Hand-over note: indoor wheeled service robot for server rooms

The customer runs several machine rooms, and staff walk the cabinet rows to look for warning lights and hot equipment. They want a self-driving robot that makes these rounds, photographs the equipment in visible and thermal light, and returns to a dock to charge.

**The site**
- Cabinets are 2,000 mm tall. Aisles are 1,200 mm wide, with some places of 900 mm where it must turn round.
- Door thresholds reach 10 mm and ramps 5 degrees. It must hold on a ramp without power.
- Floor tiles are sometimes lifted out. It must stop before the opening.

**What it must do**
- See a cabinet's whole front, foot to top, from the middle of the aisle, and look level at the top edge.
- Zoom of at least 25x; thermal picture of at least 320 x 240 points.
- Measure the room's air. Offer standing staff a touchscreen of at least 12 inches.
- Drive at 0.7 m/s or more on the level.
- Run 5 hours between charges, on a 24 V supply at an average of 140 W.

**Limits**
- At most 650 mm long, 620 mm wide and 1,550 mm high when travelling; at most 90 kg.
- An emergency stop within easy reach.
- If a moving part comes down on an arm, it may rest on it with no more than 150 N.
- Staff will rest a hand on the edge of the base: 100 N downward must do no harm.
- The battery must be changeable on site, with the robot standing on its wheels.

**Business**
- 150 a year. A mid-priced product: cost matters, but the rooms it guards are worth far more. Processes and suppliers are open.

**Design reasoning**

**1. What the site asks in numbers**

The drawn pieces add up to about 80 kg (785 N), and I size wheels and brakes for that. Cables come on top, at 1 to 2 kg by estimate, so each margin must leave room for them. Three cases govern:
- Ramp: 785 x sin 5° = 68 N, or 2.9 N m at each of two 170 mm wheels.
- Missing tile: the robot must stop within what it sees of the floor ahead.
- Cabinet top: the lens must rise above 2,000 mm, yet travel below 1,550 mm.

**2. Turning in 900 mm while keeping the scanner level**

Two driven wheels at mid-length turn the robot about its own middle. Its farthest corner is 378 mm out, so it sweeps 755 mm. Steered wheels at one end would swing the other end wider.

Four unsprung swivel casters carry the chassis and keep the lidar level. Six rigid wheels would leave the driven pair hanging over a dip, so these slide by ±12 mm. Two springs of 4.3 N/mm press each slide down; compressed from 82 to 65 mm, they give 146 N. With the weight of wheel and axle block a tyre stands with 193 N.

Each hub motor's flatted axle is clamped in a milled block, which runs on two hardened 12 mm posts in ball bushes. Clips keep the springs on the posts, so each slide is fitted as one unit.

**3. The threshold sets the motor, and the open tile sets the brake**

Driving forward, the front casters touch 154 mm ahead of the middle and carry about 230 N. Lifting a 100 mm wheel over 10 mm from rest takes 0.75 x 230 = 172 N, or 7.3 N m per driven wheel. The motors give 6 N m rated and 12 peak. At a friction of 0.6 the tyres pass 0.6 x 193 x 0.085 = 9.8 N m. Wheel springs 3 mm shorter would leave 8.3 against 8.5, which one more kilogram uses up. The stronger ones cost 4 N of the push that the raised mast stands.

At 540 deg/s the wheels would run at 0.8 m/s. Spring-applied brakes of 4 N m hold the ramp's 2.9. In a stop they give 2 x 4 / 0.085 = 94 N, so from that speed the robot needs 272 mm, plus 64 mm for 80 ms of reaction and about 9 for the spin of its wheels: 345 in all. A drop sensor at each corner looks 450 mm ahead of where its caster touches. With brakes 10 % weak and a fall of 1 degree I estimate 435 mm, which is too thin for whoever kneels at the opening. So the driver caps the wheels at 472 deg/s, or 0.7 m/s, and the relay trips at 0.75. From there the worst stop takes (435 - 64) x (0.75 / 0.8)² + 60 = 386 mm. Reverse, slopes and a raised mast are limited to 0.3 m/s.

**4. Reaching 2 m from a low tower**

A fixed mast would exceed the travelling height, and a two-stage telescope adds a second guide and more play. One stage is enough. Between lift foot and top plate there are 983 mm; less 210 for the slider and 23 for buffers and overrun, 750 remain. The lens goes from 1,298 to 2,048 mm.

The motor stands beside the screw, with 1:1 gears of module 1.5. In line below the screw, its 135 mm would cost stroke. A 16 x 10 ball screw lifts 500 N with 500 x 0.010 / (2π x 0.88) = 0.9 N m. The moving part weighs 80 N. The motor holds 2 N m at rest, and I count on 0.9 at the 600 rpm that 100 mm/s asks. As a ball screw runs back under load, the motor has a brake. A 20 mm rail with two carriages 120 mm apart takes all side load.

**5. An arm under the head**

A nut fixed to the mast would press with the motor's force. Here the nut only pushes up: its holder rests on the flange. If an arm stops the mast, the flange leaves an inductive sensor and the safety relay stops the lift. The nut can run on alone for 42 mm and needs about 12. At rest the arm then carries only the mast's 80 N.

**6. Aiming the cameras**

Both cameras sit in one drum that tilts from -45 to +60 degrees, on a head that pans ±170. A stepper's 0.04 N m through a 50:1 worm at 35 % gives 0.7 N m. The drum weighs about 1 kg with its cameras; even 50 mm off the axis that asks 0.5. The worms lock themselves, so no brakes are needed. A hand could break a locked tooth, so each bronze wheel sits in a slip clutch set to 1.2 N m, which limits the force on the worm to 1.2 / 0.020 = 60 N.

The pan and tilt shafts are hollow. Their 16 mm bores, lined to 15 where cables run, pass a network plug.

**7. Five hours, low down**

A 24 V, 30 Ah pack holds 720 Wh: 720 / 140 = 5.1 h. It weighs 7.8 kg and lies in a channel under the lower plate, 27 mm above the floor, where it steadies the raised mast. Steel guards close both ends. The rear one comes off with four screws.

**8. Frame and skin for 150 a year**

- The frame's plates are laser-cut 6061, 6.35 and 9.53 mm thick, joined by sawn 30 mm profile. A welded frame would need fixtures and straightening.
- Sheet brackets are laser-cut and bent, from mild steel or 5052 aluminium. The battery's guards and the bumper's backings, which take blows, are steel.
- Large shells are vacuum-formed in 3 mm ABS. Injection tools of this size can't pay at 150 a year. Forming asks for draft, mostly 1.5 degrees here, and round edges; openings are routed afterwards.
- Bearing seats, cradle, slide blocks and mast cap are milled, with the aligned seats of each piece cut in one set-up. The hollow shafts are turned from 7075.
- The two camera hoods are laser-sintered PA12.

**9. Bought parts and the stop circuit**

Bought are hub motors, casters, lidar, ball screw, rail, steppers, battery, drivers, computer, a 13.3 inch touchscreen, a 32x zoom camera, a 384 x 288 thermal imager and an air sensor.

The red button on the tower, the bumper, drop sensors, nut sensor and overspeed all act on a safety relay. It cuts the motor supply and closes the brakes without help from any controller.

**10. Cables that rise with the mast**

Cables cross the base below the deck, climb two rails in the tower, and follow a drag chain of 50 mm radius into the mast. There they hang in a loop that takes up the pan's twist, then pass the spindle, and the cameras' cables also one trunnion.

**Making and assembly order**
1. Fit skirt, posts, battery channel and electrics to the lower plate.
2. Hang the two finished wheel slides; close with the deck and lidar; fit the casters.
3. Build the lift on its foot, pushing rail and carriages against their milled shoulders, and bolt it to the deck.
4. Lower the tower frame over it; fit mast, drag chain, equipment panel, top plate and lid.
5. Build the head on the mast cap, set the clutches, slide the pan drive into mesh, and plug the unit into the mast.
6. Hang the tower's shells, then slide in the base's two covers.
7. Push in the battery from the rear, and test every stop.

For service, the covers slide out from under the tower without lifting it.

**Check against the brief**
- Length, width, height: met, 581 x 551 x 1,372 mm over bumper and head.
- Mass: met as drawn, about 80 kg and 1 to 2 of cables against 90; to be weighed. Larger pack, feet, scanners and low cameras have the 8 kg that are left. They go beyond the 80 that wheels and brakes are sized for, so those sums must be done again with them.
- Turning in 900 mm: met, 755.
- Speed: not yet sure on the level. The driver's cap gives 0.700 m/s on a full 85 mm radius, and a pressed or worn tyre rolls slower. The cap must be set from the measured radius, still below the relay's 0.75.
- 10 mm threshold: to be tested. Forward from rest it needs 7.3 N m where grip gives 9.8. In reverse the rear casters carry about 240 N and ask 7.7.
- 5 degree ramp, unpowered: met, 4 N m against 2.9.
- Open tile: to be tested; 386 mm at worst against 450.
- Level view of the cabinet's top: met, 2,048 mm.
- Whole front from mid-aisle: missed. At -45 degrees, raised 100 mm to clear the lid, the camera's axis meets a cabinet 600 mm away at 800 mm height. The foot is seen only at a slant, from about 1.3 m along the aisle. A second camera and thermal imager, low on the tower, must cover the rest; their lenses have to be worked out.
- Zoom, thermal picture, screen, air: met, 32x, 384 x 288, 13.3 inches, own sensor.
- 5 h on 24 V at 140 W: met when new, 5.1 h, but missed with age, as a few per cent of ageing uses up the margin. To last at 80 % capacity, the pack needs 700 / (24 x 0.8) = 36.5 Ah. Between casters, floor and skirt its channel can only grow forward, by 360 x 36.5 / 30 - 360 = 78 mm. The weight there raises the threshold's 7.3 N m to about 7.9, which grip still passes. But the nose guard then meets the bumper's backing, and how the two share the plate's front edge has to be worked out.
- Emergency stop: met, on the tower's top at 1.2 m.
- Head on an arm: met at rest, 80 N. Landing at full speed is estimated at 190 N, to be tested.
- 100 N on the base's edge: to be tested on the formed cover; its side bracket sees 87 MPa.
- Battery change on its wheels: met. The pack's top, at 97 mm, passes under the skirt's edge at 100, and its 170 mm width between casters that leave 200.
- Return to a dock: to be tested; the rear has two charging contacts and an infrared receiver for it.
- Mid price: not costed; parts and work have to be priced for 150 a year before release.

Two dangers remain. With the mast up, a push of (785 x 0.157 - 386 x 0.161) / 2.05 = 30 N at the head, after reversing, already lifts two casters, and not much more tips the robot, so it raises the mast only where it inspects. It could still fall on someone there: feet must spread from the base and press on the floor before the relay frees the lift, their reach worked out for a person's push, and their room among casters and wheels. It then drives only with the mast down. The bumper stands out just 7 mm, so it is the last resort behind lidar, depth camera and ultrasonic sensors. As only the bumper trips the relay, and too late, safety laser scanners must do so before contact in both directions, at a price; their places in the covers have to be worked out. The model below has no feet, scanners, low cameras or larger pack yet; all must be in it before release, and their power within the 140 W.

design.py (build123d, millimetres) builds the pieces and their assembly, and ends with product, the parts list, where each made piece names the folder of its shop programs. Its other words: bodies: what moves as one, the first standing still; joins: how the copies of a body hold; joints: a tree, each at 0 in the pose drawn; holds_by: the pair that keeps a setting, or hand, or load; stops: copies that meet at the end of a range; couples: gears, screws, belts and cables; rolls: how it runs on the floor; springs: their two ends; cables: drawn only; order: each copy with the way it comes from, and how far; show: about six seconds of the product at work; along: threaded on before the wire is fixed; yearly: how many are made in a year; spec: the ratings, loads, sizes and flows of such a product; drives: what moves each axis; tools: tool points with their payload; unit: two parts of one bought reducer or screw. Part 1 of 5:

FILE: design.py
"""Server-room inspection robot: a two-wheeled base, a tower with a touchscreen, and a pan-tilt camera head on a lift.

The robot faces -y, and its left is +x.
"""

import functools
import math

from build123d import *


# Stock and standard holes
THIN, SHEET, THICK, PLATE, SLAB = 1.9, 3.04, 4.76, 6.35, 9.53
WALL, DRAFT, EDGE_R, SEAM = 3, 1.5, 6, 0.5
CLEAR = {3: 3.4, 4: 4.5, 5: 5.5, 6: 6.6, 8: 9}
PITCH = {2.5: 0.45, 3: 0.5, 4: 0.7, 5: 0.8, 6: 1, 8: 1.25}
TAP_DRILL = {2.5: 2.05, 3: 2.5, 4: 3.3, 5: 4.2, 6: 5, 8: 6.8}
CLINCH_D, LEAD_D, TIE_D, SLIP_D = 5.4, 22, 7, 6  # holes for an M4 self-clinching nut, a lead with its plug, a cable tie, and an M4 in ABS that grows with heat
LEAD_IN, EDGE_BREAK, TIGHT = 0.5, 0.3, 0.01  # a seat for a pressed ring or pin is TIGHT under its size
POST, COLUMN, T_SLOT, CORE = 30, 40, 8.2, 6.8
T_PROFILE = {POST: (2.2, 8.25, 5, 9), COLUMN: (4, 10, 7.5, 12.5)}  # lip, half width behind it, depth of the straight, whole depth


def grid(x, y, about=(0, 0)):
    """Four points, x and y to either side of a middle."""
    return [(about[0] + i * x, about[1] + j * y) for j in (-1, 1) for i in (-1, 1)]


def pair(x, y=0):
    """A point on the robot's left, and its twin on the right."""
    return [(x, y), (-x, y)]


def polar(r, *angles, about=(0, 0)):
    return [(about[0] + r * math.cos(math.radians(a)), about[1] + r * math.sin(math.radians(a))) for a in angles]


def slope(angle):
    return math.tan(math.radians(angle))


# Outside of the base
LENGTH, WIDTH, HEIGHT, FRONT_R, REAR_R = 581, 551, 1372, 106, 55
SKIRT_Z, BUMPER_H, SKIRT_INSET = 100, 21, 7
STRIP_H, STRIP_T = 11, 6
COVER_TOP, COVER_CHAMFER = 234, 12
COVER_SCREW_X, COVER_SCREW_Z = 167, (168, 191, 214)
SONAR_X, SONAR_Z, SONAR_PITCH, SONAR_D = 139, 191, 23, 16
LIDAR_AT, LIDAR_D, LIDAR_HEAD_D, LIDAR_TOP = (0, -215), 76, 56, 271
CASTER_X, CASTER_Y, CASTER_TRAIL, CASTER_D, CASTER_W, CASTER_H = 179, 188, 34, 100, 32, 128
NECK, NECK_Y, NECK_R, NECK_TOP, NECK_OPENING = (345, 345), 28, 30, 273, (316, 316)
CONTACT_X, CONTACT_D, CONTACT_T, CONTACT_STUD, BREAKER_X, REAR_Z = 40, 30, 3, 20, -90, 186
SEAM_SCREW_Y, SEAM_SCREW_Z, SEAM_BRACKET_W, SEAM_BRACKET_X = 13, 198, 50, 186
LIDAR_WAY, SHIELD_Y, SHIELD_HOLES = LIDAR_D + 2, (-195, -145, -126), pair(25, -134)
PANEL_HOLE = 22.3  # IEC 60947-5-1 mounting hole

# Chassis
SHORT_POST = 67
LOWER_Z = CASTER_H
LOWER_TOP = LOWER_Z + SLAB
SKIRT_TOP = LOWER_TOP + WALL
COVER_Z = SKIRT_TOP + STRIP_H + SEAM
DECK_Z = LOWER_TOP + SHORT_POST
DECK_TOP = DECK_Z + PLATE
LOWER_INSET, SKIRT_OPENING = 12, (507, 505)
DECK, DECK_Y, DECK_NOSE = (394, 380), 10, (90, 76)
BASE_POSTS = grid(180, 128)
NECK_POSTS = pair(108, -110) + pair(108, 150)
REAR_CASTER_X, REAR_CASTER_Y = 185, 195  # back for 15 degrees of tilt with the mast up, and out to swing clear of the battery tray
CASTERS = pair(-CASTER_X, -CASTER_Y) + pair(-REAR_CASTER_X, REAR_CASTER_Y)
CASTER_HOLES = grid(36.5, 22.5)
SKIRT_HOLES = grid(100, 264)
COVER_POST_Y, COVER_POST_FOOT = 226, (10, 20)
LIDAR_HOLES = polar(29, 45, 135, 225, 315)
TRUNK_AT, TRUNK = (-20, -110), (110, 24, 10)
LANE_X, LANE_Y = 143, 112  # where the cables pass the wheel slides
DECK_TIES = grid(LANE_X - 14, 85) + grid(LANE_X + 14, 85)
LOWER_WINDOW = (180, 170)
BACKING_L, BACKING_Y, BACKING_FOOT, BACKING_HOLES = 330, LENGTH / 2 - SKIRT_INSET - WALL, 27, pair(50, 264) + pair(145, 264)

# Sprung drive wheels
WHEEL_D, WHEEL_W, TRACK, TRAVEL = 170, 50, 450, 12
AXLE_Z, AXLE_D, AXLE_FLATS = WHEEL_D / 2, 16, 14
SLIDE_X, GUIDE_Y, GUIDE_D, BUSH_D, BUSH_L = 172, 52, 12, 21, 30  # LM12UU ball bushes
BLOCK, BLOCK_Z, BLOCK_GAP = (44, 140, 64), 47, 60
CAP_HOLES, CAP_GAP, CAP_T = grid(9, 14, (5, 0)), 0.5, 12.7
CAP, CAP_X, MOTOR_LEAD_X = (34, 46), 5, 152
STOP_D, STOP_HOLE, STOP_T, SPRING_SEAT = 40, 26, 5, (13, 24, 2.5)
# Each spring has 4.3 N/mm. It presses with 73 N, so that a wheel stands with 193, and with 22 N on the lower stop; a clip keeps it on its post.
SPRING_D, SPRING_WIRE, SPRING_COILS, SPRING_FREE, SPRING_L = 18, 2.2, 14, 82, 65
CLIP, CLIP_GROOVE = (10, 20, 1.2), 1.3  # DIN 6799
HANGER_W, HANGER_IN, HANGER_OUT, HANGER_HOLES = 50, 78, 108, grid(14, 98)
HANGER_TOP = BLOCK_Z - TRAVEL - STOP_T
BLOCK_TOP = BLOCK_Z + BLOCK[2]
SPRING_Z = BLOCK_TOP + SPRING_SEAT[2]
CLIP_Z = SPRING_Z + SPRING_L + SPRING_SEAT[2]
GROOVE_Z = CLIP_Z + CLIP[2] - CLIP_GROOVE - HANGER_TOP
CAP_Z = AXLE_Z + AXLE_FLATS / 2

# Battery and electrics. The battery and its leads lie in a channel that a steel guard closes at each end; rubber buffers keep it
# clear of both. Without the tail guard it slides out rearward, between the casters and under the skirt.
BATTERY, BATTERY_Y, BATTERY_Z, BATTERY_PLAY = (170, 360, 70), 30, 27, 0.5
BATTERY_FRONT, BATTERY_REAR = BATTERY_Y - BATTERY[1] / 2, BATTERY_Y + BATTERY[1] / 2
BOBBIN, BOBBIN_STUD, BOBBINS = (25, 30), 8, [(0, -110), (0, 105)]
NOSE_BOBBIN_L, TAIL_BOBBIN_L, BOBBIN_SQUEEZE, GUARD_STUD, GUARD_BOBBINS = 20, 40, 1, 6, pair(55, 24)
TRAY_FRONT, TRAY_END = BATTERY_FRONT - NOSE_BOBBIN_L, BATTERY_REAR + TAIL_BOBBIN_L - BOBBIN_SQUEEZE
TRAY_IN, TRAY_OUT, TRAY_EAR_Z, TRAY_EAR_H = BATTERY[0] / 2 + BATTERY_PLAY, 112, 39, 60
TRAY_HOLES = [p for y in (-125, 40, 205) for p in pair(102, y)]
NOSE_FOOT, NOSE_HOLES = 28, [(x, TRAY_FRONT - 19) for x in (-70, 0, 70)]
TAIL_TOP, TAIL_HOLES = 71, grid(102, 19, (0, TRAY_EAR_Z))
PAD_T, PAD_GAP = 3, 2
M6_NUT_H, LUG_T, LUG_REACH, LUG_L = 5.2, 1, 9, 12
BOARD, GIMBAL_BOARD, BOARD_T, BOARD_MARGIN, STANDOFF_D, STANDOFF_L = (100, 70), (80, 70), 1.6, 5, 4.2, 10
BOARD_TRAY, BOARD_TRAY_Y, BOARD_TRAY_HOLES, BASE_BOARD_X = (250, 84), 158, grid(118, 20), 58
EAR, EAR_T, SOCKET, SOCKET_PITCH = 10, 2, (10, 8, 4), 15
UNITS = {  # case, number of sockets, where it stands on the lower plate (x, y) or on the equipment panel (x, z)
    "Wheel driver": ((130, 97, 26), 7, (-35, -185)),
    "Contactor": ((60, 40, 26), 4, (90, -170)),
    "Safety relay": ((96, 44, 26), 12, (10, 226)),
    "Fuse block": ((60, 34, 24), 4, (110, 228)),
    "Charge diode": ((50, 34, 24), 3, (212, 185)),
    "Inertial unit": ((36, 30, 14), 1, (85, -222)),
    "Lift driver": ((98, 75, 34), 5, (68, 500)),
    "Network switch": ((98, 80, 28), 5, (-68, 500)),
    "Computer": ((160, 130, 52), 8, (25, 790)),
    "Router": ((110, 80, 28), 2, (25, 935)),
}
BASE_UNITS, TOWER_UNITS = list(UNITS)[:6], list(UNITS)[6:]
FRONT_LEADS, REAR_LEADS, BATTERY_LEADS, BUMPER_LEAD_X = (-128, -238), (-128, 238), (-65, 232), -169
# A drop sensor at each corner looks out under the skirt. Its spot lies on the caster's track, 450 ahead of where the caster touches.
DROP_AT, DROP_TOE, DROP_LOOK = (16, 74), -2.5, 74  # its place counts outward from the caster's swivel
DROP_BRACKET, DROP_SEAT, DROP_FEET, DROP_HOLES, DROP_SENSOR = (44, 23, 34), 29, pair(14, 16.5), pair(18), (28, 13, 14)
RELAY_SOCKETS = ("front drop", "nut", "gimbal", "wheels", "lift", "contactor", "rear drop", "bumper", "12 V", "controller", "speed", "button")
POWER_PLUGS = {name: (14 * k - 35, -27) for k, name in enumerate(("24 V in", "24 V out", "12 V a", "12 V b", "12 V c", "5 V"))}
CONTROL_PLUGS = {"12 V": (-36, -28), **{name: (14 * k - 24, -28) for k, name in enumerate(("CAN a", "CAN b", "serial a", "serial b", "serial c"))}}
CONTROL_PLUGS |= {name: (13 * k - 32.5, 28) for k, name in enumerate(("in a", "in b", "in c", "in d", "out a", "out b"))}
GIMBAL_PLUGS = {"supply": (-22, -28), "stop": (11.5, -29), "pan": (-22, 28), "tilt": (22, 28), "home": (-7.5, 28), "cameras": (7.5, 28)}

# Outside of the tower
TOWER_Z, TOWER_TOP, LID_H = 274, 1216, 14
SHELL_TOP = TOWER_TOP - LID_H - SEAM
TOWER_FRONT, FRONT_LEAN, TOWER_HALF, SIDE_LEAN, TOWER_R = -245, 4.5, 204.5, 1.45, 48
TOWER_REAR, REAR_LEAN, SEAM_Y = 205, 1, -22
SCREEN_Y, SCREEN_Z, SCREEN_LEAN, HOUSING_H, HOUSING_T = -216, 1007, 32, 265, 33
HOUSING_HALF, HOUSING_R, HOUSING_EDGE_R, HOUSING_CHIN, HOUSING_DRAFT = (183, 175), (48, 16), 10, 11, 4
GLASS, GLASS_V, MONITOR = (330, 200, 1.5), 124, (310, 180, 14)
FACE_V, RING_D, RING_RECESS, RING_SEAT, LENS_D = 234, 17, 20, 14, 11
SCREEN_BOSSES, BOSS_D = pair(110, 18) + pair(110, 232), 16
SCREEN_CABLE_AT, SCREEN_CABLE_HOLE = (0, 110), (60, 50)
OVAL, OVAL_Z, OVAL_T, OVAL_LIP = (139, 458), 691, 3, 8
OVAL_SPIGOT = WALL + PAD_GAP
DOME_V, DOME_D, BEZEL_D, BEZEL_TOP_D, BEZEL_H, BEZEL_SEAT = 154, 42, 74, 56, 9, 50
DEPTH_V, DEPTH_WINDOW, DEPTH_CHAMFER, DEPTH_CAMERA = 36, (109, 22), 2, (104, 18, 28)
OVAL_HOLES = [p for v in (-170, -40, 95) for p in pair(48, v)]
DOME_HOLES = polar(32, 90, 210, 330)
DEPTH_HOLES, DEPTH_FOOT, DEPTH_SHELF = 30, 16, 12
DEPTH_FEET = pair(44, -DEPTH_FOOT)
GRILLE, GRILLE_Y, GRILLE_Z, GRILLE_HOLES, GRILLE_PORT = (62, 124), -118, 842, [(0, -52), (0, 52)], 22
STOP_AT, STOP_CAP_D, STOP_H = (135, 25), 32, 20
VENT, VENT_PITCH, VENT_Z = (112, 8), 16, (420, 1020)
FAN, FAN_T, FAN_HOLES = 120, 25, grid(52.5, 52.5)

# Frame of the tower
FLOOR_Z = DECK_TOP + SHORT_POST
FLOOR_TOP = FLOOR_Z + PLATE
TOP_Z = TOWER_TOP - WALL - SLAB
POST_X, MID_Y, BACK_Y = 140, SEAM_Y, 150
TOWER_POSTS = pair(POST_X, MID_Y) + pair(POST_X, BACK_Y)
FLOOR_PLATE, FLOOR_OPENING, FLOOR_OPENING_AT = (388, 440), (174, 142), (17, -15)
TOP_PLATE, TOP_FRONT = (336, 216), -38
LID_HOLES = pair(100, -24) + pair(100, 165)
BATTEN_Z, BATTEN_L, BATTEN_FLANGE, BATTEN_SCREW_Z = 300, 850, 30, (330, 470, 970, 1120)
SHELL_SCREW_Y, SHELL_SCREW_Z = 35, (350, 725, 1100)
PANEL, PANEL_Z, PANEL_Y = (2 * POST_X + POST, 560), 720, MID_Y - POST / 2 - SHEET
PANEL_HOLES = [p for z in BATTEN_SCREW_Z[1:3] for p in pair(POST_X, z)]
TOWER_BOARDS = pair(75, 640)
CABLE_RAIL, CABLE_RAIL_FOOT = (24, 74), 14

# Lift
STROKE, UNDERRUN, OVERRUN, BUFFER_D, BUFFER_T = 750, 2, 5, 20, 8  # the lower buffers act before the head meets the lid
MAST, MAST_WALL, MAST_R, MAST_Y, MAST_Z, MAST_TOP, BRUSH_W = (120, 100), 3, 4, 95, 292, 1213, 4
FOOT, FOOT_AT = (178, 140), (32, -22)
FOOT_HOLES = grid(78, 42, FOOT_AT)
FOOT_TOP = DECK_TOP + SLAB
SLIDER_T, CARRIAGE_W, CARRIAGE_H, COUNTERBORE = 12.7, 44, 30, (9.5, 5.2)
# Rail and carriages lie in milled seats. Each is pushed against its seat's left shoulder as it is screwed down, and has RAIL_PLAY at the right one.
RAIL_SEAT, RAIL_PLAY = 1, 0.3
RAIL_SEAT_X = -RAIL_PLAY / 2
SLIDER_Y = MAST_Y - MAST[1] / 2 - SLIDER_T
GUIDE_RAIL_Y = SLIDER_Y + RAIL_SEAT - CARRIAGE_H
COLUMN_Y, COLUMN_PORTS = GUIDE_RAIL_Y + RAIL_SEAT - COLUMN / 2, grid(15, 15)
GUIDE_RAIL, GUIDE_RAIL_Z, RAIL_PITCH, NUT_STRIP = (20, 17.5, 960), 226, 60, (16, 5)  # HGR20 rail
RAIL_HOLES = [RAIL_PITCH * (k + 0.5) for k in range(GUIDE_RAIL[2] // RAIL_PITCH)]
CARRIAGE_Z, CARRIAGE_HOLES = (272, 392), grid(16, 18)  # HGH20CA carriages
SLIDER_Z, SLIDER_TOP = FOOT_TOP + BUFFER_T + UNDERRUN, TOP_Z - BUFFER_T - OVERRUN - STROKE
SLIDER_TAIL, SLIDER_STEP_Z, SLIDER_X = 24, 296, (-52, 90)
MAST_HOLES, BUFFERS = grid(42, 52, (0, 368)), pair(12, SLIDER_Y + 1.5)
# Two dowels square the mast to the slider: the lower stands in a reamed hole, the upper in a slot that points at it.
MAST_PIN, MAST_PINS, MAST_PIN_HOLE, MAST_PIN_SLOT = (6, 12), [(-42, 330), (42, 406)], 6.03, (8, 6.08)
MAST_SLOT_ANGLE = math.degrees(math.atan2(MAST_PINS[1][1] - MAST_PINS[0][1], MAST_PINS[1][0] - MAST_PINS[0][0]))
SCREW_AT, SCREW_D, SCREW_LEAD, JOURNAL_D, TOP_JOURNAL_D = (62, 8), 16, 10, 12, 10
BALL_NUT_D, BALL_NUT_FLANGE, BALL_NUT_HOLES = 28, 10, polar(19, 45, 135, 225, 315)  # DIN 69051 flange nut
# The nut only pushes: its holder rests on the flange, free by NUT_FLOAT to each side, and two shoulder screws keep it from turning.
# If an arm stops the head, the flange leaves a sensor in the stop circuit, and the nut stands after 12 of the NUT_DROP that it can run on alone.
# When the arm is gone, the mast sinks those 12 onto a rubber cushion.
NUT_FLOAT, NUT_DROP, NUT_PIN_D, NUT_PINS, NUT_FLATS, CUSHION_T = 0.75, 42, 4, BALL_NUT_HOLES[::2], 40, 3
HOLDER, HOLDER_Z, HOLDER_HOLES = (52, 20, 40), 345, grid(20, 12)
NUT_Z = HOLDER_Z - CUSHION_T
NUT_SENSOR, NUT_SENSOR_GAP, NUT_SENSOR_AT = (8, 45), 1.2, (SCREW_AT[0] + 8, NUT_Z - 3)  # thread M8 x 1
MODULE, TEETH, BACKLASH, GEAR_Z, GEAR_FACE, GEAR_HUB_D, GEAR_HUB_H, GEAR_NOSE_D, KEY = 1.5, 40, 0.12, 8, 10, 24, 18, 17, (4, 4, 14)
CENTRES = MODULE * TEETH
MOTOR_AT = (SCREW_AT[0], SCREW_AT[1] - CENTRES)
MOTOR_HOLES, MOTOR_PILOT, MOTOR_SHAFT, MOTOR_L = grid(23.57, 23.57), 38.1, 8, 135  # NEMA 23 face
CASE, CASE_ROOM, CASE_ROOM_R, MOTOR_SEAT, CASE_STEP = (74, 134, 47), (66, 126, 27), 20, 33, 2
CASE_AT, CASE_HOLES = (SCREW_AT[0], SCREW_AT[1] - CENTRES / 2), grid(31, 61)
THRUST_BEARING, TOP_BEARING, CASE_LIP_D = (JOURNAL_D, 28, 8), (TOP_JOURNAL_D, 22, 6), 24
TOP_SEAT = (TOP_BEARING[1] + 0.02, TOP_BEARING[2] + 1.5)  # the outer ring floats in it
THRUST_Z = CASE[2] - 2 * THRUST_BEARING[2]
RETAINER, RETAINER_HOLES, SET_SCREW_Z = 46, grid(17, 17), 14
LIMIT_Z = (250, 1170)
CHAIN, CHAIN_R, CHAIN_PITCH, CHAIN_END = (32, 18), 50, 20, 30
CHAIN_X, CHAIN_Y, CHAIN_LOOP_Z, CHAIN_FIXED_Z, CHAIN_MOVING_Z = -(POST_X - POST / 2 + MAST[0] / 2) / 2, 70, 352, 772, 392
CHAIN_ARM, CHAIN_LEG, CHAIN_BRACKET_W, CHAIN_HOLES = 50, 44, 34, 9
CHAIN_LEG_HOLE = CHAIN_Y - CHAIN_R - CHAIN[1] / 2 - MID_Y
MAST_PORT_Z, MAST_PORT_D, PANEL_PORT_Z, PANEL_PORT_D, LOOP_Z = 425, 22, 810, 28, 700

# Outside of the head
HEAD_Z, HEAD_W, HEAD_RISE, HEAD_R, HEAD_EDGE_R, HEAD_FRONT = 1220, 215, 31, 16, 10, -70
EYE_X, EYE_Z, EYE_D, EYE_H, EYE_SEAT = 68.5, 1283, 27, 3.5, 20
HEAD_SEAM, HEAD_REAR, HEAD_CREASE_Z, HEAD_REAR_LEAN = -12, 58, 1250, 22
HEAD_WINDOW, HEAD_WINDOW_Z, HEAD_WALL = (110, 142), 1286, 2.7  # the window is open below

# Pan and tilt
PAN, TILT = (-170, 170), (-45, 60)  # further down, the cameras would look at the mast's top
WORM_MODULE, WORM_RATIO, WORM_D, WORM_BACKLASH, WORM_AXIS_H, WORM_FACE = 0.8, 50, 14, 0.05, 41, 24
WORM_LEAD, WORM_ANGLE = math.pi * WORM_MODULE, math.degrees(math.atan(WORM_MODULE / WORM_D))
WORM_TIP_D, WORM_ROOT_D, WORM_BODY_D, WORM_L, WORM_START, WORM_SCREW_Z = WORM_D + 2 * WORM_MODULE, WORM_D - 2.5 * WORM_MODULE, 11.6, 18, 6, 10
WORM_BEARING, WORM_FLANGE, WORM_BEARING_Z, WORM_THREAD = (5, 13, 4), (15, 1), 43, 8.5  # two F695, face to face
WORM_END = WORM_BEARING_Z + WORM_BEARING[2] + WORM_THREAD - 1
WORM_WHEEL_D, WORM_WHEEL_T, WORM_WHEEL_PLAY = WORM_MODULE * WORM_RATIO, 8, 0.03
WORM_CENTRES = (WORM_WHEEL_D + WORM_D) / 2
STEPPER, STEPPER_L, STEPPER_HOLES, STEPPER_PILOT, STEPPER_SHAFT, STEPPER_SHAFT_L = 28, 32, grid(11.5, 11.5), 22, 5, 20  # NEMA 11 face
MOTOR_ARM, BEARING_ARM, STEPPER_FOOT_T, STEPPER_FOOT_HOLES, STEPPER_FOOT_D = (29, 5), (18, 6), 6, [(-11, 12), (-11, 28)], 3.6
HOLLOW_D, HOLLOW_BORE, SHAFT_FLAT, FLAT_W, FLANGE_D = 20, 16, 0.5, 6.35, 50  # an RJ45 plug passes the bores
PAN_BEARING, TILT_BEARING, PAN_SLEEVE_D = (HOLLOW_D, 32, 7), (HOLLOW_D, 32, 7), 24
# Slip clutch: each worm wheel is gripped between a collar with a set screw and a washer with a flat. A nut sets the disc springs to 330 N,
# at which the greased faces slip at 1.2 N m.
CLUTCH_D, CLUTCH_FLANGE, COLLAR_D, COLLAR_L, COLLAR_SCREW_Z, WASHER_FLAT, WASHER_PLAY = 37, 3, 28, 15, 10, 1, 0.2
CLUTCH_SPRING, CLUTCH_SPRING_H, CLUTCH_NUT, CLUTCH_RELIEF = (20.4, 36.6, 1.5), 1.7, (32, 6), 2
CLUTCH_NUT_Z = WORM_WHEEL_T / 2 + THIN + CLUTCH_SPRING_H  # this and the next three count outward from the plane of the mesh
CLUTCH_FLAT_Z, CLUTCH_SEAT_Z, CLUTCH_END = WORM_WHEEL_T / 2 - 0.5, CLUTCH_NUT_Z - 0.4, CLUTCH_NUT_Z + CLUTCH_NUT[1] + 1.5
MAST_CAP_T, MAST_CAP_WEB, MAST_CAP_SKIRT, PAN_BOSS_D, PAN_LIP_D, PAN_LIP_T = 4, 8, 25, 40, 29, 2
# The tube's inside scatters by 0.7 either way. The cap is screwed against its left and rear walls, and has PLUG_PLAY at the other two.
PLUG_PLAY, MAST_CAP_RIM, MAST_CAP_ROOM = 1.2, 5, (104, 86)
MAST_CAP_TOP = MAST_TOP + MAST_CAP_T
PAN_SEAT_H = MAST_CAP_WEB + WORM_AXIS_H - WORM_WHEEL_T / 2 - COLLAR_L
MAST_CAP_H, PAN_SLEEVE_H = PAN_SEAT_H + PAN_LIP_T, PAN_SEAT_H - 2 * PAN_BEARING[2]
# The lower pan bearing stands between the cap's lip and a circlip, so that a push from below can't lift the head out of mesh
PAN_CLIP, PAN_CLIP_GAP, PAN_GROOVE = (25.7, 33.3, 1.2), 6, 1.3  # JV 32, whose inverted lugs clear the sleeve
PAN_CLIP_Z, PAN_SPACER_H = PAN_BEARING[2] - PAN_SEAT_H, PAN_SLEEVE_H - PAN_CLIP[2]
MAST_CAP_SCREW_ROW, MAST_CAP_SCREW_Z = (-32, 0, 32), MAST_CAP_TOP - 21
PAN_WHEEL_Z = MAST_CAP_TOP - MAST_CAP_WEB - WORM_AXIS_H
PAN_GAP, PAN_PIN_R, PAN_PIN, SPINDLE_PILOT, SPINDLE_PILOT_H, SPINDLE_HOLES = 6, 34, (5, 10), 24, 3, polar(18, 45, 135, 225, 315)
HEAD_FLOOR_Z = MAST_CAP_TOP + PAN_GAP
HEAD_FLOOR_TOP = HEAD_FLOOR_Z + PLATE
MESH_SHIM = 0.46  # under the tilt worm's bracket; it is peeled until the mesh has its backlash
TILT_Z = HEAD_FLOOR_TOP + MESH_SHIM + WORM_AXIS_H + WORM_CENTRES
HEAD_BLOCK, HEAD_BLOCK_X, SIDE_BLOCK_Y, GLUE_LINE = (20, 14, 12), 80, 32, 0.15
HEAD_BLOCKS = pair(HEAD_BLOCK_X, HEAD_FRONT + HEAD_WALL + HEAD_BLOCK[1] / 2) + pair(HEAD_BLOCK_X, HEAD_REAR - HEAD_WALL - HEAD_BLOCK[1] / 2)
SIDE_BLOCKS = pair(HEAD_W / 2 - WALL - GLUE_LINE - HEAD_BLOCK[0] / 2 - (SIDE_BLOCK_Y - HEAD_SEAM) * slope(DRAFT), SIDE_BLOCK_Y)
FLOOR_NOTCH = 10
CHEEK_X, CHEEK_T, CHEEK_HALF, CHEEK_TOP, CHEEK_SHOULDER, CHEEK_HOLES, CHEEK_LIP_D = 58, 10, 30, 36, 12, 18, 29
TILT_WHEEL_X = CHEEK_X + TILT_BEARING[2] + COLLAR_L + WORM_WHEEL_T / 2
CHEEK_FOOT, CHEEK_PORT, CHEEK_PORT_D = (48, 22), (38, 8), 10  # the foot keeps a finger in the window from the worm
TILT_PIN_R, TILT_PIN, TILT_SLOT = 21, (4, 20), 5
TILT_PIN_AT = polar(TILT_PIN_R, 90 - sum(TILT) / 2)
CRADLE_X, CRADLE_EAR, CRADLE_R, CRADLE_DROP, CRADLE_FLOOR_T = 50, 6, 28, 28, 5
TRUNNION_FLANGE, TRUNNION_PILOT, TRUNNION_HOLES, HOOD_HOLES = 3, 5, polar(15.5, 30, 150, 270), [(-23, -23), (23, 23)]
DRUM_R, DRUM_WALL, DRUM_END, DRUM_FACE, DRUM_SPLIT = 58, 2, 2.5, 49, -8
DRUM_X = CRADLE_X + DRUM_END
ZOOM, ZOOM_X, ZOOM_HOLES, ZOOM_WINDOW = (50, 90, 56), 18, grid(15, 14), 40
THERMAL, THERMAL_AT, THERMAL_HOLES, THERMAL_WINDOW = (34, 37, 36), (-26, 26.5), pair(8, -11.5), 24
LAMPS, LAMP_D, LAMP_L = [(-19, 20), (-37, 20)], 14, 8
GIMBAL_BRACKET, GIMBAL_BRACKET_Y, GIMBAL_BRACKET_HOLES, GIMBAL_BOARD_DROP = (84, 188, 18), 40, pair(33, 27), 110
COUPLER, COUPLER_DROP, COUPLER_HOLES = (34, 16, 16), 168, [(0, -13), (0, 13)]
HOME_SWITCH, HOME_SCREW, HOME_SNOUT = (18, 8, 5), 9, (6, PLATE + 1)

# Directions, alignments, and the faces that other pieces are laid on
UP, DOWN, LEFT, RIGHT, FORE, AFT = (0, 0, 1), (0, 0, -1), (1, 0, 0), (-1, 0, 0), (0, -1, 0), (0, 1, 0)
STANDS, HANGS = (Align.CENTER, Align.CENTER, Align.MIN), (Align.CENTER, Align.CENTER, Align.MAX)
HALF_TURN, UPSIDE_DOWN = Rot(0, 0, 180), Rot(0, 180, 0)
COVER_FACE = Pos(0, SKIRT_INSET - LENGTH / 2, COVER_Z) * Rot(90 - DRAFT, 0, 0)
FRONT_FACE = Pos(0, TOWER_FRONT + (OVAL_Z - TOWER_Z) * slope(FRONT_LEAN), OVAL_Z) * Rot(90 - FRONT_LEAN, 0, 0)
COVER_SIDE = Pos(WIDTH / 2 - SKIRT_INSET, 0, COVER_Z) * Rot(0, 0, 90) * Rot(90 - DRAFT, 0, 0)
REAR_FACE = Pos(0, TOWER_REAR, TOWER_Z) * HALF_TURN * Rot(90 - REAR_LEAN, 0, 0)
SCREEN_FACE = Pos(0, SCREEN_Y, SCREEN_Z) * Rot(90 - SCREEN_LEAN, 0, 0)
SLANT_FACE = SCREEN_FACE * Pos(0, 0, -HOUSING_T - WALL)
SIDE_EDGES = {side: Pos(side * TOWER_HALF, SEAM_Y, TOWER_Z) * Rot(0, -side * SIDE_LEAN, 0) for side in (1, -1)}
SIDE_FACES = {(side, way): SIDE_EDGES[side] * Rot(0, 0, side * (90 + way * DRAFT)) * Rot(90, 0, 0) for side in (1, -1) for way in (1, -1)}
PANEL_FACE = Pos(0, PANEL_Y - THICK, 0) * Rot(90, 0, 0)
SENSOR_FACE = FRONT_FACE * Pos(0, 0, -OVAL_SPIGOT - THICK) * UPSIDE_DOWN


def on(face, points, depth=0):
    """Places at points of a face, depth below it."""
    return [face * Pos(x, y, -depth) for x, y in points]


def level(z, points):
    """Places that look up, at height z."""
    return on(Pos(0, 0, z), points)


def under(z, points):
    """Places that look down, at height z."""
    return [Pos(x, y, z) * UPSIDE_DOWN for x, y in points]


def facing(way, points):
    """Places that look along way."""
    return [Plane(p, z_dir=way).location for p in points]


def spread(places, points):
    """A pattern of points at each of several places."""
    return [at for place in places for at in on(place, points)]


def shifted(points, by):
    return [(x + by[0], y + by[1]) for x, y in points]


def on_side(side, y, z):
    """A place on the tower's left (1) or right (-1) side, looking outward."""
    return SIDE_FACES[side, 1 if y > SEAM_Y else -1] * Pos(side * (y - SEAM_Y), z - TOWER_Z, 0)


def bore(places, d, depth):
    """Holes that go in at places which look out of the piece."""
    with Locations(*places):
        Cylinder(d / 2, depth, align=HANGS, mode=Mode.SUBTRACT)


def tap(places, m, depth):
    """Blind threads, drilled three pitches deeper."""
    bore(places, m, depth)
    bore(places, TAP_DRILL[m], depth + 3 * PITCH[m])


def blind(places, d, depth):
    """Holes that end in a drill's point."""
    bore(places, d, depth)
    with Locations(*[at * Pos(0, 0, -depth) for at in places]):
        Cone(0, d / 2, 0.3 * d, align=HANGS, mode=Mode.SUBTRACT)


def lead_in(places, d, size=LEAD_IN):
    with Locations(*places):
        Cone(d / 2, d / 2 + size, size, align=HANGS, mode=Mode.SUBTRACT)


def sink(places, m, depth):
    """Holes for ISO 10642 countersunk screws."""
    bore(places, CLEAR[m], depth)
    lead_in(places, CLEAR[m], (2.24 * m - CLEAR[m]) / 2)


def pierce(places, d):
    """Holes through a shell's wall."""
    bore([at * Pos(0, 0, WALL) for at in places], d, 3 * WALL)


def holes(points, d):
    """Round holes in a sketch."""
    with Locations(*points):
        Circle(d / 2, mode=Mode.SUBTRACT)


def window(at, size, r):
    """An opening with round corners in a sketch."""
    with Locations(at):
        RectangleRounded(size[0], size[1], r, mode=Mode.SUBTRACT)


def cornered(points):
    """A polygon through (x, y, corner radius)."""
    with BuildSketch() as shape:
        with BuildLine():
            Polyline(*[p[:2] for p in points], close=True)
        make_face()
        for x, y, r in points:
            if r:
                fillet(shape.vertices().sort_by_distance((x, y, 0))[0], r)
    return shape.sketch


def folded(points, t):
    """The section of a sheet that lies to the left of a line, bent with an inner radius of its thickness t."""
    line = [Vector(p) for p in points]
    lefts = [Vector(0, 0, 1).cross(b - a).normalized() for a, b in zip(line, line[1:])]
    near, far = [], []
    for p, a, b in zip(line, [lefts[0], *lefts], [*lefts, lefts[-1]]):
        q, turn = p + (a + b) * (t / (1 + a.dot(b))), round(a.cross(b).Z, 6)
        near.append((p.X, p.Y, 2 * t if turn > 0 else t if turn else 0))
        far.append((q.X, q.Y, t if turn > 0 else 2 * t if turn else 0))
    return cornered(near + far[::-1])


def turned(profile):
    """A solid of revolution about z, through (radius, z) or, at a rounded corner, (radius, z, corner radius)."""
    with BuildPart() as body:
        with BuildSketch(Plane.XZ):
            add(cornered([(*p, 0)[:3] for p in profile]))
        revolve(axis=Axis.Z)
    return body.part


def footprint(inset):
    """The base's outline, inset from the bumper."""
    x, y = WIDTH / 2 - inset, LENGTH / 2 - inset
    return cornered([(-x, -y, FRONT_R - inset), (x, -y, FRONT_R - inset), (x, y, REAR_R - inset), (-x, y, REAR_R - inset)])


def t_slot_section(size):
    """An aluminium profile with four slots of 8 and a core hole for M8."""
    lip, half, straight, depth = T_PROFILE[size]
    side = [(0, T_SLOT / 2), (-lip, T_SLOT / 2), (-lip, half), (-straight, half), (-depth, half - depth + straight)]
    slot = cornered([(x, y, 0) for x, y in side + [(x, -y) for x, y in side[::-1]]])
    with BuildSketch() as profile:
        RectangleRounded(size, size, 2)
        with PolarLocations(size / 2, 4):
            add(slot, mode=Mode.SUBTRACT)
        holes([(0, 0)], CORE)
        if size == COLUMN:
            holes(COLUMN_PORTS, TAP_DRILL[6])
    return profile.sketch


def board_holes(size):
    return grid(size[0] / 2 - BOARD_MARGIN, size[1] / 2 - BOARD_MARGIN)


def ear_holes(name):
    """Where a bought unit is screwed down, about its middle."""
    length, width, _ = UNITS[name][0]
    return grid((length + EAR) / 2, width / 2 - EAR) if width > 90 else pair((length + EAR) / 2)


def unit_holes(names):
    return [p for name in names for p in shifted(ear_holes(name), UNITS[name][2])]


def sockets(name):
    """The sockets on a bought unit's lid, about its middle; more than eight stand in two rows."""
    size, count, _ = UNITS[name]
    rows = (-1, 1) if count > 8 else (-1,)
    across = count // len(rows)
    return [((k - (across - 1) / 2) * SOCKET_PITCH, row * (size[1] / 2 - SOCKET[1])) for row in rows for k in range(across)]


# Places that both a hole and what goes into it use
SLIDES = [Pos(SLIDE_X, 0, 0), HALF_TURN * Pos(SLIDE_X, 0, 0)]
GUIDES = grid(SLIDE_X, GUIDE_Y)
COVER_ENDS = [COVER_FACE, HALF_TURN * COVER_FACE]
COVER_SCREWS = spread(COVER_ENDS, [p for z in COVER_SCREW_Z for p in pair(COVER_SCREW_X, z - COVER_Z)])
COVER_POST_HOLES = [p for y in COVER_POST_FOOT for p in grid(COVER_SCREW_X, COVER_POST_Y + y)]
SEAM_SCREWS = spread([COVER_SIDE, HALF_TURN * COVER_SIDE], pair(SEAM_SCREW_Y, SEAM_SCREW_Z - COVER_Z))
SEAM_FEET = grid(SEAM_BRACKET_X, SEAM_SCREW_Y)
SONARS = spread(COVER_ENDS, pair(SONAR_X, SONAR_Z - COVER_Z))
SONAR_CANS = spread(SONARS, pair(SONAR_PITCH / 2))
CHARGER = COVER_ENDS[1] * Pos(0, REAR_Z - COVER_Z, 0)
BREAKER, CHARGE_SOCKET = on(CHARGER, pair(-BREAKER_X))
GROMMETS = [*pair(MOTOR_LEAD_X), FRONT_LEADS, REAR_LEADS, BATTERY_LEADS]
DROP_BRACKETS = [
    turn * Pos(side * (x + DROP_AT[0]), -y - DROP_AT[1], LOWER_Z) * Rot(0, 0, side * DROP_TOE)
    for turn, x, y in ((Pos(), CASTER_X, CASTER_Y), (HALF_TURN, REAR_CASTER_X, REAR_CASTER_Y)) for side in (1, -1)
]
DROP_FACE = Rot(180 - DROP_LOOK, 0, 0) * Pos(0, -DROP_SEAT, 0)
BACKING_SCREWS = BACKING_HOLES + [(-x, -y) for x, y in BACKING_HOLES]
TAIL_FEET = facing(AFT, [(x, TRAY_END, z) for x, z in TAIL_HOLES])  # counted from the battery's underside
BLOWER = REAR_FACE * Pos(0, VENT_Z[1] - TOWER_Z, 0)
GRILLES = [on_side(side, GRILLE_Y, GRILLE_Z) for side in (1, -1)]
SHELL_SCREWS = {way: [on_side(side, SEAM_Y + way * SHELL_SCREW_Y, z) for side in (1, -1) for z in SHELL_SCREW_Z] for way in (-1, 1)}
BRUSH = (MAST[0] + 2 * BRUSH_W, MAST[1] + 2 * BRUSH_W)
BUMPER_PORT = Pos(BUMPER_LEAD_X, LENGTH / 2 - SKIRT_INSET, SKIRT_Z + BUMPER_H / 2) * Rot(-90, 0, 0)
BASE_BOARDS = pair(BASE_BOARD_X)
MAST_CAP_SCREWS = facing(LEFT, [(MAST[0] / 2, y, 0) for y in MAST_CAP_SCREW_ROW]) + facing(AFT, [(x, MAST[1] / 2, 0) for x in MAST_CAP_SCREW_ROW])
CHAIN_BRACKETS = [
    Pos(POST / 2 - POST_X, CHAIN_Y - CHAIN_R - CHAIN[1] / 2, CHAIN_FIXED_Z - CHAIN_END / 2),
    Pos(-MAST[0] / 2, CHAIN_Y + CHAIN_R + CHAIN[1] / 2 + THIN, CHAIN_MOVING_Z - CHAIN_END / 2) * UPSIDE_DOWN,
]
CHAIN_LEG_PLACES = facing(LEFT, [(THIN, -CHAIN_LEG_HOLE, z) for z in (-CHAIN_HOLES, CHAIN_HOLES)])
CHAIN_ARM_X = [-CHAIN_X - MAST[0] / 2 + x for x in (-CHAIN_HOLES, CHAIN_HOLES)]
ON_MAST = Pos(0, -MAST_Y, -MAST_Z)
MAST_FRONT = Pos(0, -MAST[1] / 2, -MAST_Z) * Rot(90, 0, 0)
MAST_PORTS = [at for side in (-1, 1) for at in facing((side, 0, 0), [(side * MAST[0] / 2, CHAIN_Y + CHAIN_R, MAST_PORT_Z)])]
# A stepper's place lies on its face, z along the shaft and -y toward its bracket's foot; x and y count from the pan axis.
PAN_STEPPER = Plane((WORM_FACE, -WORM_CENTRES, PAN_WHEEL_Z), x_dir=FORE, z_dir=RIGHT).location * HALF_TURN
TILT_STEPPER = Plane((TILT_WHEEL_X, -WORM_FACE, TILT_Z - WORM_CENTRES), x_dir=RIGHT, z_dir=AFT).location
STEPPER_FEET = facing(AFT, [(x, STEPPER_FOOT_T - WORM_AXIS_H, z) for x, z in STEPPER_FOOT_HOLES])
PAN_FEET, TILT_FEET = ([tuple((stepper * at).position)[:2] for at in STEPPER_FEET] for stepper in (PAN_STEPPER, TILT_STEPPER))
CRADLE_ENDS = [Plane((side * CRADLE_X, 0, 0), x_dir=(0, side, 0), z_dir=(side, 0, 0)).location for side in (1, -1)]
CHEEK_FEET = grid(CHEEK_X + CHEEK_T / 2, CHEEK_HOLES)


# ---------------------------------------------------------------- Shells
# Each body is a shell's outside or, with an inset, its inside; "past" carries it on beyond the trimmed rim.
# The shells of base and tower have the robot's origin, as their tools are cut from one surface.


def skirt_body(inset=0, past=0):
    with BuildPart() as body:
        with BuildSketch(Plane.XY.offset(SKIRT_Z - past)):
            add(footprint(SKIRT_INSET + inset - (SKIRT_TOP - SKIRT_Z + past) * slope(DRAFT)))
        extrude(amount=SKIRT_TOP - SKIRT_Z + past - inset, taper=DRAFT)
        fillet(body.edges().group_by(Axis.Z)[-1], WALL + 1.5 - inset)
    return body.part


def make_skirt():
    with BuildPart() as skirt:
        add(skirt_body())
        add(skirt_body(WALL, 1), mode=Mode.SUBTRACT)
        with BuildSketch(Plane.XY.offset(SKIRT_TOP)):
            RectangleRounded(*SKIRT_OPENING, 70)
        extrude(amount=-WALL, mode=Mode.SUBTRACT)
        pierce(level(SKIRT_TOP, SKIRT_HOLES), CLEAR[4])
        pierce([BUMPER_PORT], 6)
    return skirt.part


def cover_body(inset=0, past=0):
    with BuildPart() as body:
        with BuildSketch(Plane.XY.offset(COVER_Z - past)):
            add(footprint(SKIRT_INSET + inset - past * slope(DRAFT)))
        extrude(amount=COVER_TOP - COVER_Z + past - inset, taper=DRAFT)
        chamfer(body.edges().group_by(Axis.Z)[-1], COVER_CHAMFER - inset * (2 - math.sqrt(2)))
        fillet([*body.edges().group_by(Axis.Z)[-1], *body.edges().group_by(Axis.Z)[-3]], WALL + 1.5 - inset)
        with BuildSketch(Plane.XY.offset(COVER_TOP - inset)):
            with Locations((0, NECK_Y)):
                RectangleRounded(NECK[0] - 2 * inset, NECK[1] - 2 * inset, NECK_R - inset)
        extrude(amount=NECK_TOP - COVER_TOP, taper=DRAFT)
        foot = body.faces().filter_by(Axis.Z).sort_by(Axis.Z)[1].inner_wires()[0].edges()
        fillet(foot, EDGE_R + inset)
        fillet(body.edges().group_by(Axis.Z)[-1], EDGE_R - inset)
    return body.part


def cover_half(way):
    """The front (-1) or rear (1) half of the base's cover; each slides out from under the tower."""
    with BuildPart() as cover:
        add(cover_body())
        add(cover_body(WALL, 1), mode=Mode.SUBTRACT)
        with BuildSketch(Plane.XY.offset(NECK_TOP)):
            with Locations((0, NECK_Y)):
                RectangleRounded(*NECK_OPENING, 12)
        extrude(amount=-WALL, mode=Mode.SUBTRACT)
        pierce(COVER_SCREWS + SEAM_SCREWS, CLEAR[4])
        split(bisect_by=Plane((0, way * SEAM / 2, 0), z_dir=(0, way, 0)), keep=Keep.TOP)
    return cover.part


def lidar_way():
    """Round the lidar's front, and open to the rear."""
    with BuildSketch() as way:
        with Locations((0, LIDAR_AT[1] / 2)):
            SlotCenterToCenter(-LIDAR_AT[1], LIDAR_WAY, rotation=90)
    return way.sketch


def make_front_cover():
    with BuildPart() as cover:
        add(cover_half(-1))
        extrude(Pos(0, 0, NECK_TOP) * lidar_way(), amount=COVER_TOP - WALL - NECK_TOP, mode=Mode.SUBTRACT)
        pierce(SONAR_CANS, SONAR_D + 0.2)
    return cover.part


def make_rear_cover():
    with BuildPart() as cover:
        add(cover_half(1))
        pierce(on(CHARGER, pair(CONTACT_X)), CLEAR[6])
        pierce([BREAKER, CHARGE_SOCKET, CHARGER], 22.5)
        pierce(SONAR_CANS, SONAR_D + 0.2)
    return cover.part


@functools.cache
def tower_body(inset=0, top=TOWER_TOP):
    with BuildPart() as body:
        with Locations((0, 0, TOWER_Z - 50)):
            Box(600, 600, 1100, align=STANDS)
        for face in (FRONT_FACE, REAR_FACE, *SIDE_FACES.values()):
            split(bisect_by=Plane(face).offset(-inset), keep=Keep.BOTTOM)
        fillet([e for e in body.edges() if e.length > HEIGHT / 2 and abs(e.center().Y - SEAM_Y) > 1], TOWER_R - inset)
        for face in (SLANT_FACE, Pos(0, 0, top)):
            split(bisect_by=Plane(face).offset(-inset), keep=Keep.BOTTOM)
        crown = [f for f in body.faces().filter_by(GeomType.PLANE) if f.normal_at().Z > 0.3]
        fillet(list({edge for f in crown for edge in f.edges()}), EDGE_R - inset)
    return body.part


def tower_skin(y, z):
    """The part of the tower's wall that lies between two values of y and two of z."""
    with BuildPart() as skin:
        add(tower_body())
        with Locations((0, sum(y) / 2, z[0])):
            Box(600, y[1] - y[0], z[1] - z[0], align=STANDS, mode=Mode.INTERSECT)
        add(tower_body(WALL), mode=Mode.SUBTRACT)
    return skin.part


def oval_opening(play=0):
    with BuildSketch() as opening:
        SlotOverall(OVAL[1] - 2 * OVAL_LIP - 2 * play, OVAL[0] - 2 * OVAL_LIP - 2 * play, rotation=90)
    return opening.sketch


def shell_holes(way):
    """The middle screws place a shell; at the upper and lower ones it may grow."""
    pierce(SHELL_SCREWS[way], CLEAR[4])
    pierce(SHELL_SCREWS[way][::3] + SHELL_SCREWS[way][2::3], SLIP_D)

def make_front_shell():
    with BuildPart() as shell:
        add(tower_skin((-300, SEAM_Y - SEAM / 2), (TOWER_Z, SHELL_TOP)))
        extrude(FRONT_FACE * Pos(0, 0, 1) * oval_opening(), amount=-WALL - 2, mode=Mode.SUBTRACT)
        pierce(on(SLANT_FACE, SCREEN_BOSSES), CLEAR[4])
        pierce(on(SLANT_FACE, shifted(pair(SCREEN_CABLE_HOLE[0] / 4), SCREEN_CABLE_AT)), GRILLE_PORT)
        shell_holes(-1)
        pierce(spread(GRILLES, GRILLE_HOLES), CLEAR[3])
        pierce(spread(GRILLES, [(0, -26), (0, 0), (0, 26)]), GRILLE_PORT)
    return shell.part


def vent_slots():
    """The rear shell's two fields of air slots, in x and z."""
    with BuildSketch() as slots:
        with Locations(*[(0, z) for z in VENT_Z]):
            with GridLocations(0, VENT_PITCH, 1, 6):
                SlotOverall(*VENT)
    return slots.sketch


def make_rear_shell():
    with BuildPart() as shell:
        add(tower_skin((SEAM_Y + SEAM / 2, 300), (TOWER_Z, SHELL_TOP)))
        extrude(Plane.XZ * vent_slots(), amount=-300, mode=Mode.SUBTRACT)
        shell_holes(1)
        pierce(on(BLOWER, FAN_HOLES), CLEAR[4])
    return shell.part


def make_lid():
    with BuildPart() as lid:
        add(tower_skin((-300, 300), (TOWER_TOP - LID_H, TOWER_TOP + 1)))
        with BuildSketch(Plane.XY.offset(TOWER_TOP)):
            with Locations((0, MAST_Y)):
                RectangleRounded(BRUSH[0] + 0.2, BRUSH[1] + 0.2, MAST_R + BRUSH_W)
        extrude(amount=-WALL, mode=Mode.SUBTRACT)
        pierce(level(TOWER_TOP, [STOP_AT]), PANEL_HOLE)
        pierce(level(TOWER_TOP, LID_HOLES), CLEAR[4])
    return lid.part


def housing_outline(depth, inset=0):
    """The screen housing's section, depth behind its face."""
    grow, chin = depth * slope(HOUSING_DRAFT) - inset, depth * HOUSING_CHIN / HOUSING_T - inset
    (low, high), (low_r, high_r) = HOUSING_HALF, HOUSING_R
    half = [(low + grow, -chin, low_r + grow), (high + grow, HOUSING_H + grow, high_r + grow)]
    return cornered(half + [(-x, y, r) for x, y, r in half[::-1]])


def housing_body(inset=0, past=0):
    with BuildPart() as body:
        loft([Pos(0, 0, -depth) * housing_outline(depth, inset) for depth in (HOUSING_T + past, inset)], ruled=True)
        fillet(body.edges().group_by(Axis.Z)[-1], HOUSING_EDGE_R - inset)
    return body.part


def make_screen_housing():
    with BuildPart() as housing:
        add(housing_body(past=-SEAM))
        add(housing_body(WALL, 1), mode=Mode.SUBTRACT)
        for size, depth in ((GLASS, GLASS[2]), (MONITOR, WALL)):
            with BuildSketch():
                with Locations((0, GLASS_V)):
                    RectangleRounded(size[0] + 0.6, size[1] + 0.6, 4)
            extrude(amount=-depth, mode=Mode.SUBTRACT)
        bore(level(0, [(0, FACE_V)]), RING_RECESS, GLASS[2])
        pierce(level(0, [(0, FACE_V)]), RING_SEAT)
    return housing.part


def make_screen_back():
    with BuildPart() as back:
        with BuildSketch():
            add(housing_outline(HOUSING_T))
            holes(SCREEN_BOSSES, CLEAR[4])
            window(SCREEN_CABLE_AT, SCREEN_CABLE_HOLE, 10)
        extrude(amount=WALL)
    return back.part


def make_screen_boss():
    with BuildPart() as boss:
        Cylinder(BOSS_D / 2, HOUSING_T - WALL, align=HANGS)
        blind([Pos()], 5, 10)
    return boss.part


def make_camera_ring():
    seat, ring, lens = RING_SEAT / 2 - 0.05, RING_D / 2, LENS_D / 2
    with BuildPart() as part:
        add(turned([(lens, -8), (seat - LEAD_IN, -8), (seat, -8 + LEAD_IN), (seat, 0), (ring, 0), (ring, 0.7), (ring - 0.5, 1.2), (lens, 1.2)]))
    return part.part


def make_oval_panel():
    with BuildPart() as panel:
        with BuildSketch():
            SlotOverall(OVAL[1], OVAL[0], rotation=90)
        extrude(amount=OVAL_T)
        chamfer(panel.edges().group_by(Axis.Z)[-1], 1)
        extrude(oval_opening(0.3), amount=-OVAL_SPIGOT)
        with BuildSketch():
            with Locations((0, DEPTH_V)):
                RectangleRounded(*DEPTH_WINDOW, 4)
        extrude(amount=OVAL_SPIGOT, both=True, mode=Mode.SUBTRACT)
        chamfer(panel.faces().sort_by(Axis.Z)[-1].inner_wires()[0].edges(), DEPTH_CHAMFER)
        bore(level(OVAL_T, [(0, DOME_V)]), BEZEL_SEAT, OVAL_T + OVAL_SPIGOT)
        bore(under(-OVAL_SPIGOT, OVAL_HOLES), 4, 4.5)
    return panel.part


def make_oval_gasket():
    """Squeezed between sensor plate and shell, it draws the panel's rim onto a wall of any thickness that forming leaves."""
    with BuildPart() as gasket:
        with BuildSketch():
            SlotOverall(OVAL[1], OVAL[0], rotation=90)
            add(oval_opening(), mode=Mode.SUBTRACT)
        extrude(amount=PAD_T)
    return gasket.part


def make_dome_bezel():
    hole, seat = DOME_D / 2 + 0.5, BEZEL_SEAT / 2 - 0.1
    with BuildPart() as bezel:
        add(turned([(hole, -5), (seat - LEAD_IN, -5), (seat, -5 + LEAD_IN), (seat, 0), (BEZEL_D / 2, 0), (BEZEL_D / 2, 1), (BEZEL_TOP_D / 2, BEZEL_H), (hole, BEZEL_H)]))
    return bezel.part


def make_grille():
    with BuildPart() as grille:
        with BuildSketch():
            SlotOverall(GRILLE[1], GRILLE[0], rotation=90)
            with GridLocations(0, 8, 1, 10):
                SlotOverall(40, 4, mode=Mode.SUBTRACT)
            holes(GRILLE_HOLES, CLEAR[3])
        extrude(amount=WALL)
    return grille.part


# The head's shells have their origin on the pan axis, at the height of their lower rim.


def head_outline(inset):
    half, top = HEAD_W / 2, HEIGHT - HEAD_Z
    arch = (half**2 + HEAD_RISE**2) / (2 * HEAD_RISE)
    with BuildSketch() as outline:
        with Locations((0, top - arch)):
            Circle(arch - inset)
        with Locations((0, -40)):
            Rectangle(HEAD_W - 2 * inset, 2 * top, align=(Align.CENTER, Align.MIN), mode=Mode.INTERSECT)
        fillet([v for v in outline.vertices() if v.Y > 0], HEAD_R - inset)
    return outline.sketch


def head_body(face_y, inset=0, past=0):
    """The front (face_y < 0) or the rear half of the head; the draw leaves its face thinner than its sides."""
    way, face_inset = math.copysign(1, face_y), min(inset, HEAD_WALL)
    with BuildPart() as body:
        rim = Pos(0, HEAD_SEAM - way * past, 0) * Rot(0, 0, 90 + way * 90) * Rot(90, 0, 0)
        extrude(rim * head_outline(inset - past * slope(DRAFT)), amount=abs(face_y - HEAD_SEAM) + past - face_inset, taper=DRAFT)
        if way > 0:
            crease = Pos(0, face_y, HEAD_CREASE_Z - HEAD_Z) * HALF_TURN * Rot(90 - HEAD_REAR_LEAN, 0, 0)
            split(bisect_by=Plane(crease).offset(-face_inset), keep=Keep.BOTTOM)
            fillet(body.edges().filter_by(Axis.X).group_by(Axis.Y)[-1].sort_by(Axis.Z)[-1], 20 - inset)
        faces = [f for f in body.faces() if way * f.normal_at().Y > 0.5]
        fillet([e for f in faces for e in f.edges() if abs(e.tangent_at().X) < 0.99 or e.center().Z > 100], HEAD_EDGE_R - inset)
    return body.part


def head_skin(face_y):
    with BuildPart() as skin:
        add(head_body(face_y, past=-SEAM / 2))
        split(bisect_by=Plane.XY, keep=Keep.TOP)
        add(head_body(face_y, WALL, 1), mode=Mode.SUBTRACT)
    return skin.part


def make_face_shell():
    with BuildPart() as shell:
        add(head_skin(HEAD_FRONT))
        pierce(facing(FORE, [(x, HEAD_FRONT, z) for x, z in pair(EYE_X, EYE_Z - HEAD_Z)]), EYE_SEAT)
    return shell.part


def head_window():
    with BuildSketch() as opening:
        with Locations((0, HEAD_WINDOW_Z - HEAD_Z)):
            RectangleRounded(*HEAD_WINDOW, 5)
    return opening.sketch


def make_nape_shell():
    with BuildPart() as shell:
        add(head_skin(HEAD_REAR))
        extrude(Plane.XZ * head_window(), amount=-2 * HEAD_REAR, mode=Mode.SUBTRACT)
    return shell.part


def make_eye():
    seat, rim = EYE_SEAT / 2 - 0.05, EYE_D / 2
    crown = (rim**2 + (EYE_H - 1) ** 2) / (2 * (EYE_H - 1))
    with BuildPart() as eye:
        with BuildSketch(Plane.XZ):
            with BuildLine():
                Polyline((0, EYE_H), (0, -5), (seat - LEAD_IN, -5), (seat, -5 + LEAD_IN), (seat, 0), (rim, 0), (rim, 1))
                RadiusArc((rim, 1), (0, EYE_H), -crown)
            make_face()
        revolve(axis=Axis.Z)
    return eye.part


# ---------------------------------------------------------------- Chassis


def make_lower_plate():
    with BuildPart() as plate:
        with BuildSketch():
            add(footprint(LOWER_INSET))
            window((0, 0), LOWER_WINDOW, 15)
            for at in pair(SLIDE_X + HANGER_W / 2 + 50):
                window(at, (100, WHEEL_D - 2), 8)
            holes(GUIDES, STOP_HOLE)
            holes(GROMMETS, LEAD_D)
            holes(BASE_POSTS, CLEAR[8])
            holes(COVER_POST_HOLES, CLEAR[5])
            holes([p for at in CASTERS for p in shifted(CASTER_HOLES, at)], 6)
            holes([p for at in pair(SLIDE_X) for p in shifted(HANGER_HOLES, at)], 6)
            holes(BOBBINS, 6)
            holes(TRAY_HOLES + NOSE_HOLES + BACKING_SCREWS, 5)
            holes(SKIRT_HOLES + unit_holes(BASE_UNITS) + shifted(BOARD_TRAY_HOLES, (0, BOARD_TRAY_Y)), 4)
            holes([tuple(at.position)[:2] for at in spread(DROP_BRACKETS, DROP_FEET)], 4)
        extrude(amount=SLAB)
    return plate.part


def make_deck():
    x, front, rear, nose = DECK[0] / 2, DECK_Y - DECK[1] / 2, DECK_Y + DECK[1] / 2, DECK_NOSE[0] / 2
    half = [(nose, front - DECK_NOSE[1], 30), (nose, front, 15), (x, front, 20), (x, rear, 20)]
    with BuildPart() as deck:
        with BuildSketch():
            add(cornered(half + [(-x, y, r) for x, y, r in half[::-1]]))
            window(TRUNK_AT, TRUNK, TRUNK[2])
            window((0, BOARD_TRAY_Y - 28), (150, 90), 15)
            holes(BASE_POSTS + NECK_POSTS, CLEAR[8])
            holes(GUIDES, CLEAR[6])
            holes(FOOT_HOLES, 6)
            holes(SEAM_FEET, 4)
            holes(DECK_TIES, TIE_D)
            holes(shifted(LIDAR_HOLES, LIDAR_AT), CLEAR[3])
        extrude(amount=PLATE)
    return deck.part


def post(length):
    with BuildPart() as part:
        extrude(t_slot_section(POST), amount=length)
        bore(level(length, [(0, 0)]) + under(0, [(0, 0)]), 8, 20)
    return part.part


def make_short_post():
    return post(SHORT_POST)


def make_cover_post():
    """Holds the cover's front or rear wall; its step bridges the skirt's ledge and the light strip."""
    home = Pos(-COVER_SCREW_X, COVER_POST_Y, -LOWER_TOP)
    wall = lambda z: COVER_POST_Y + COVER_FACE.position.Y + (z - COVER_Z) * slope(DRAFT) + WALL / math.cos(math.radians(DRAFT))
    toe, strip = COVER_POST_Y - SKIRT_OPENING[1] / 2 + 1, wall(COVER_Z) + STRIP_T - 1
    low, high = COVER_Z + 2, COVER_SCREW_Z[-1] + 5
    outline = [(0, LOWER_TOP, 0), (toe, LOWER_TOP, 0), (toe, SKIRT_TOP, 0), (strip, SKIRT_TOP, 0), (strip, low, 0), (wall(low), low, 0)]
    outline += [(wall(high), high, 0), (wall(high) + 5, high + 5, 0), (wall(high) + 18, high + 5, 3), (0, LOWER_TOP + 18, 3)]
    with BuildPart() as part:
        extrude(Plane.YZ * cornered([(y, z - LOWER_TOP, r) for y, z, r in outline]), amount=SLAB / 2, both=True)
        tap([home * at for at in on(COVER_FACE, [(COVER_SCREW_X, z - COVER_Z) for z in COVER_SCREW_Z], WALL)], 4, 9)
        tap(under(0, [(0, -y) for y in COVER_POST_FOOT]), 5, 12)
    return part.part
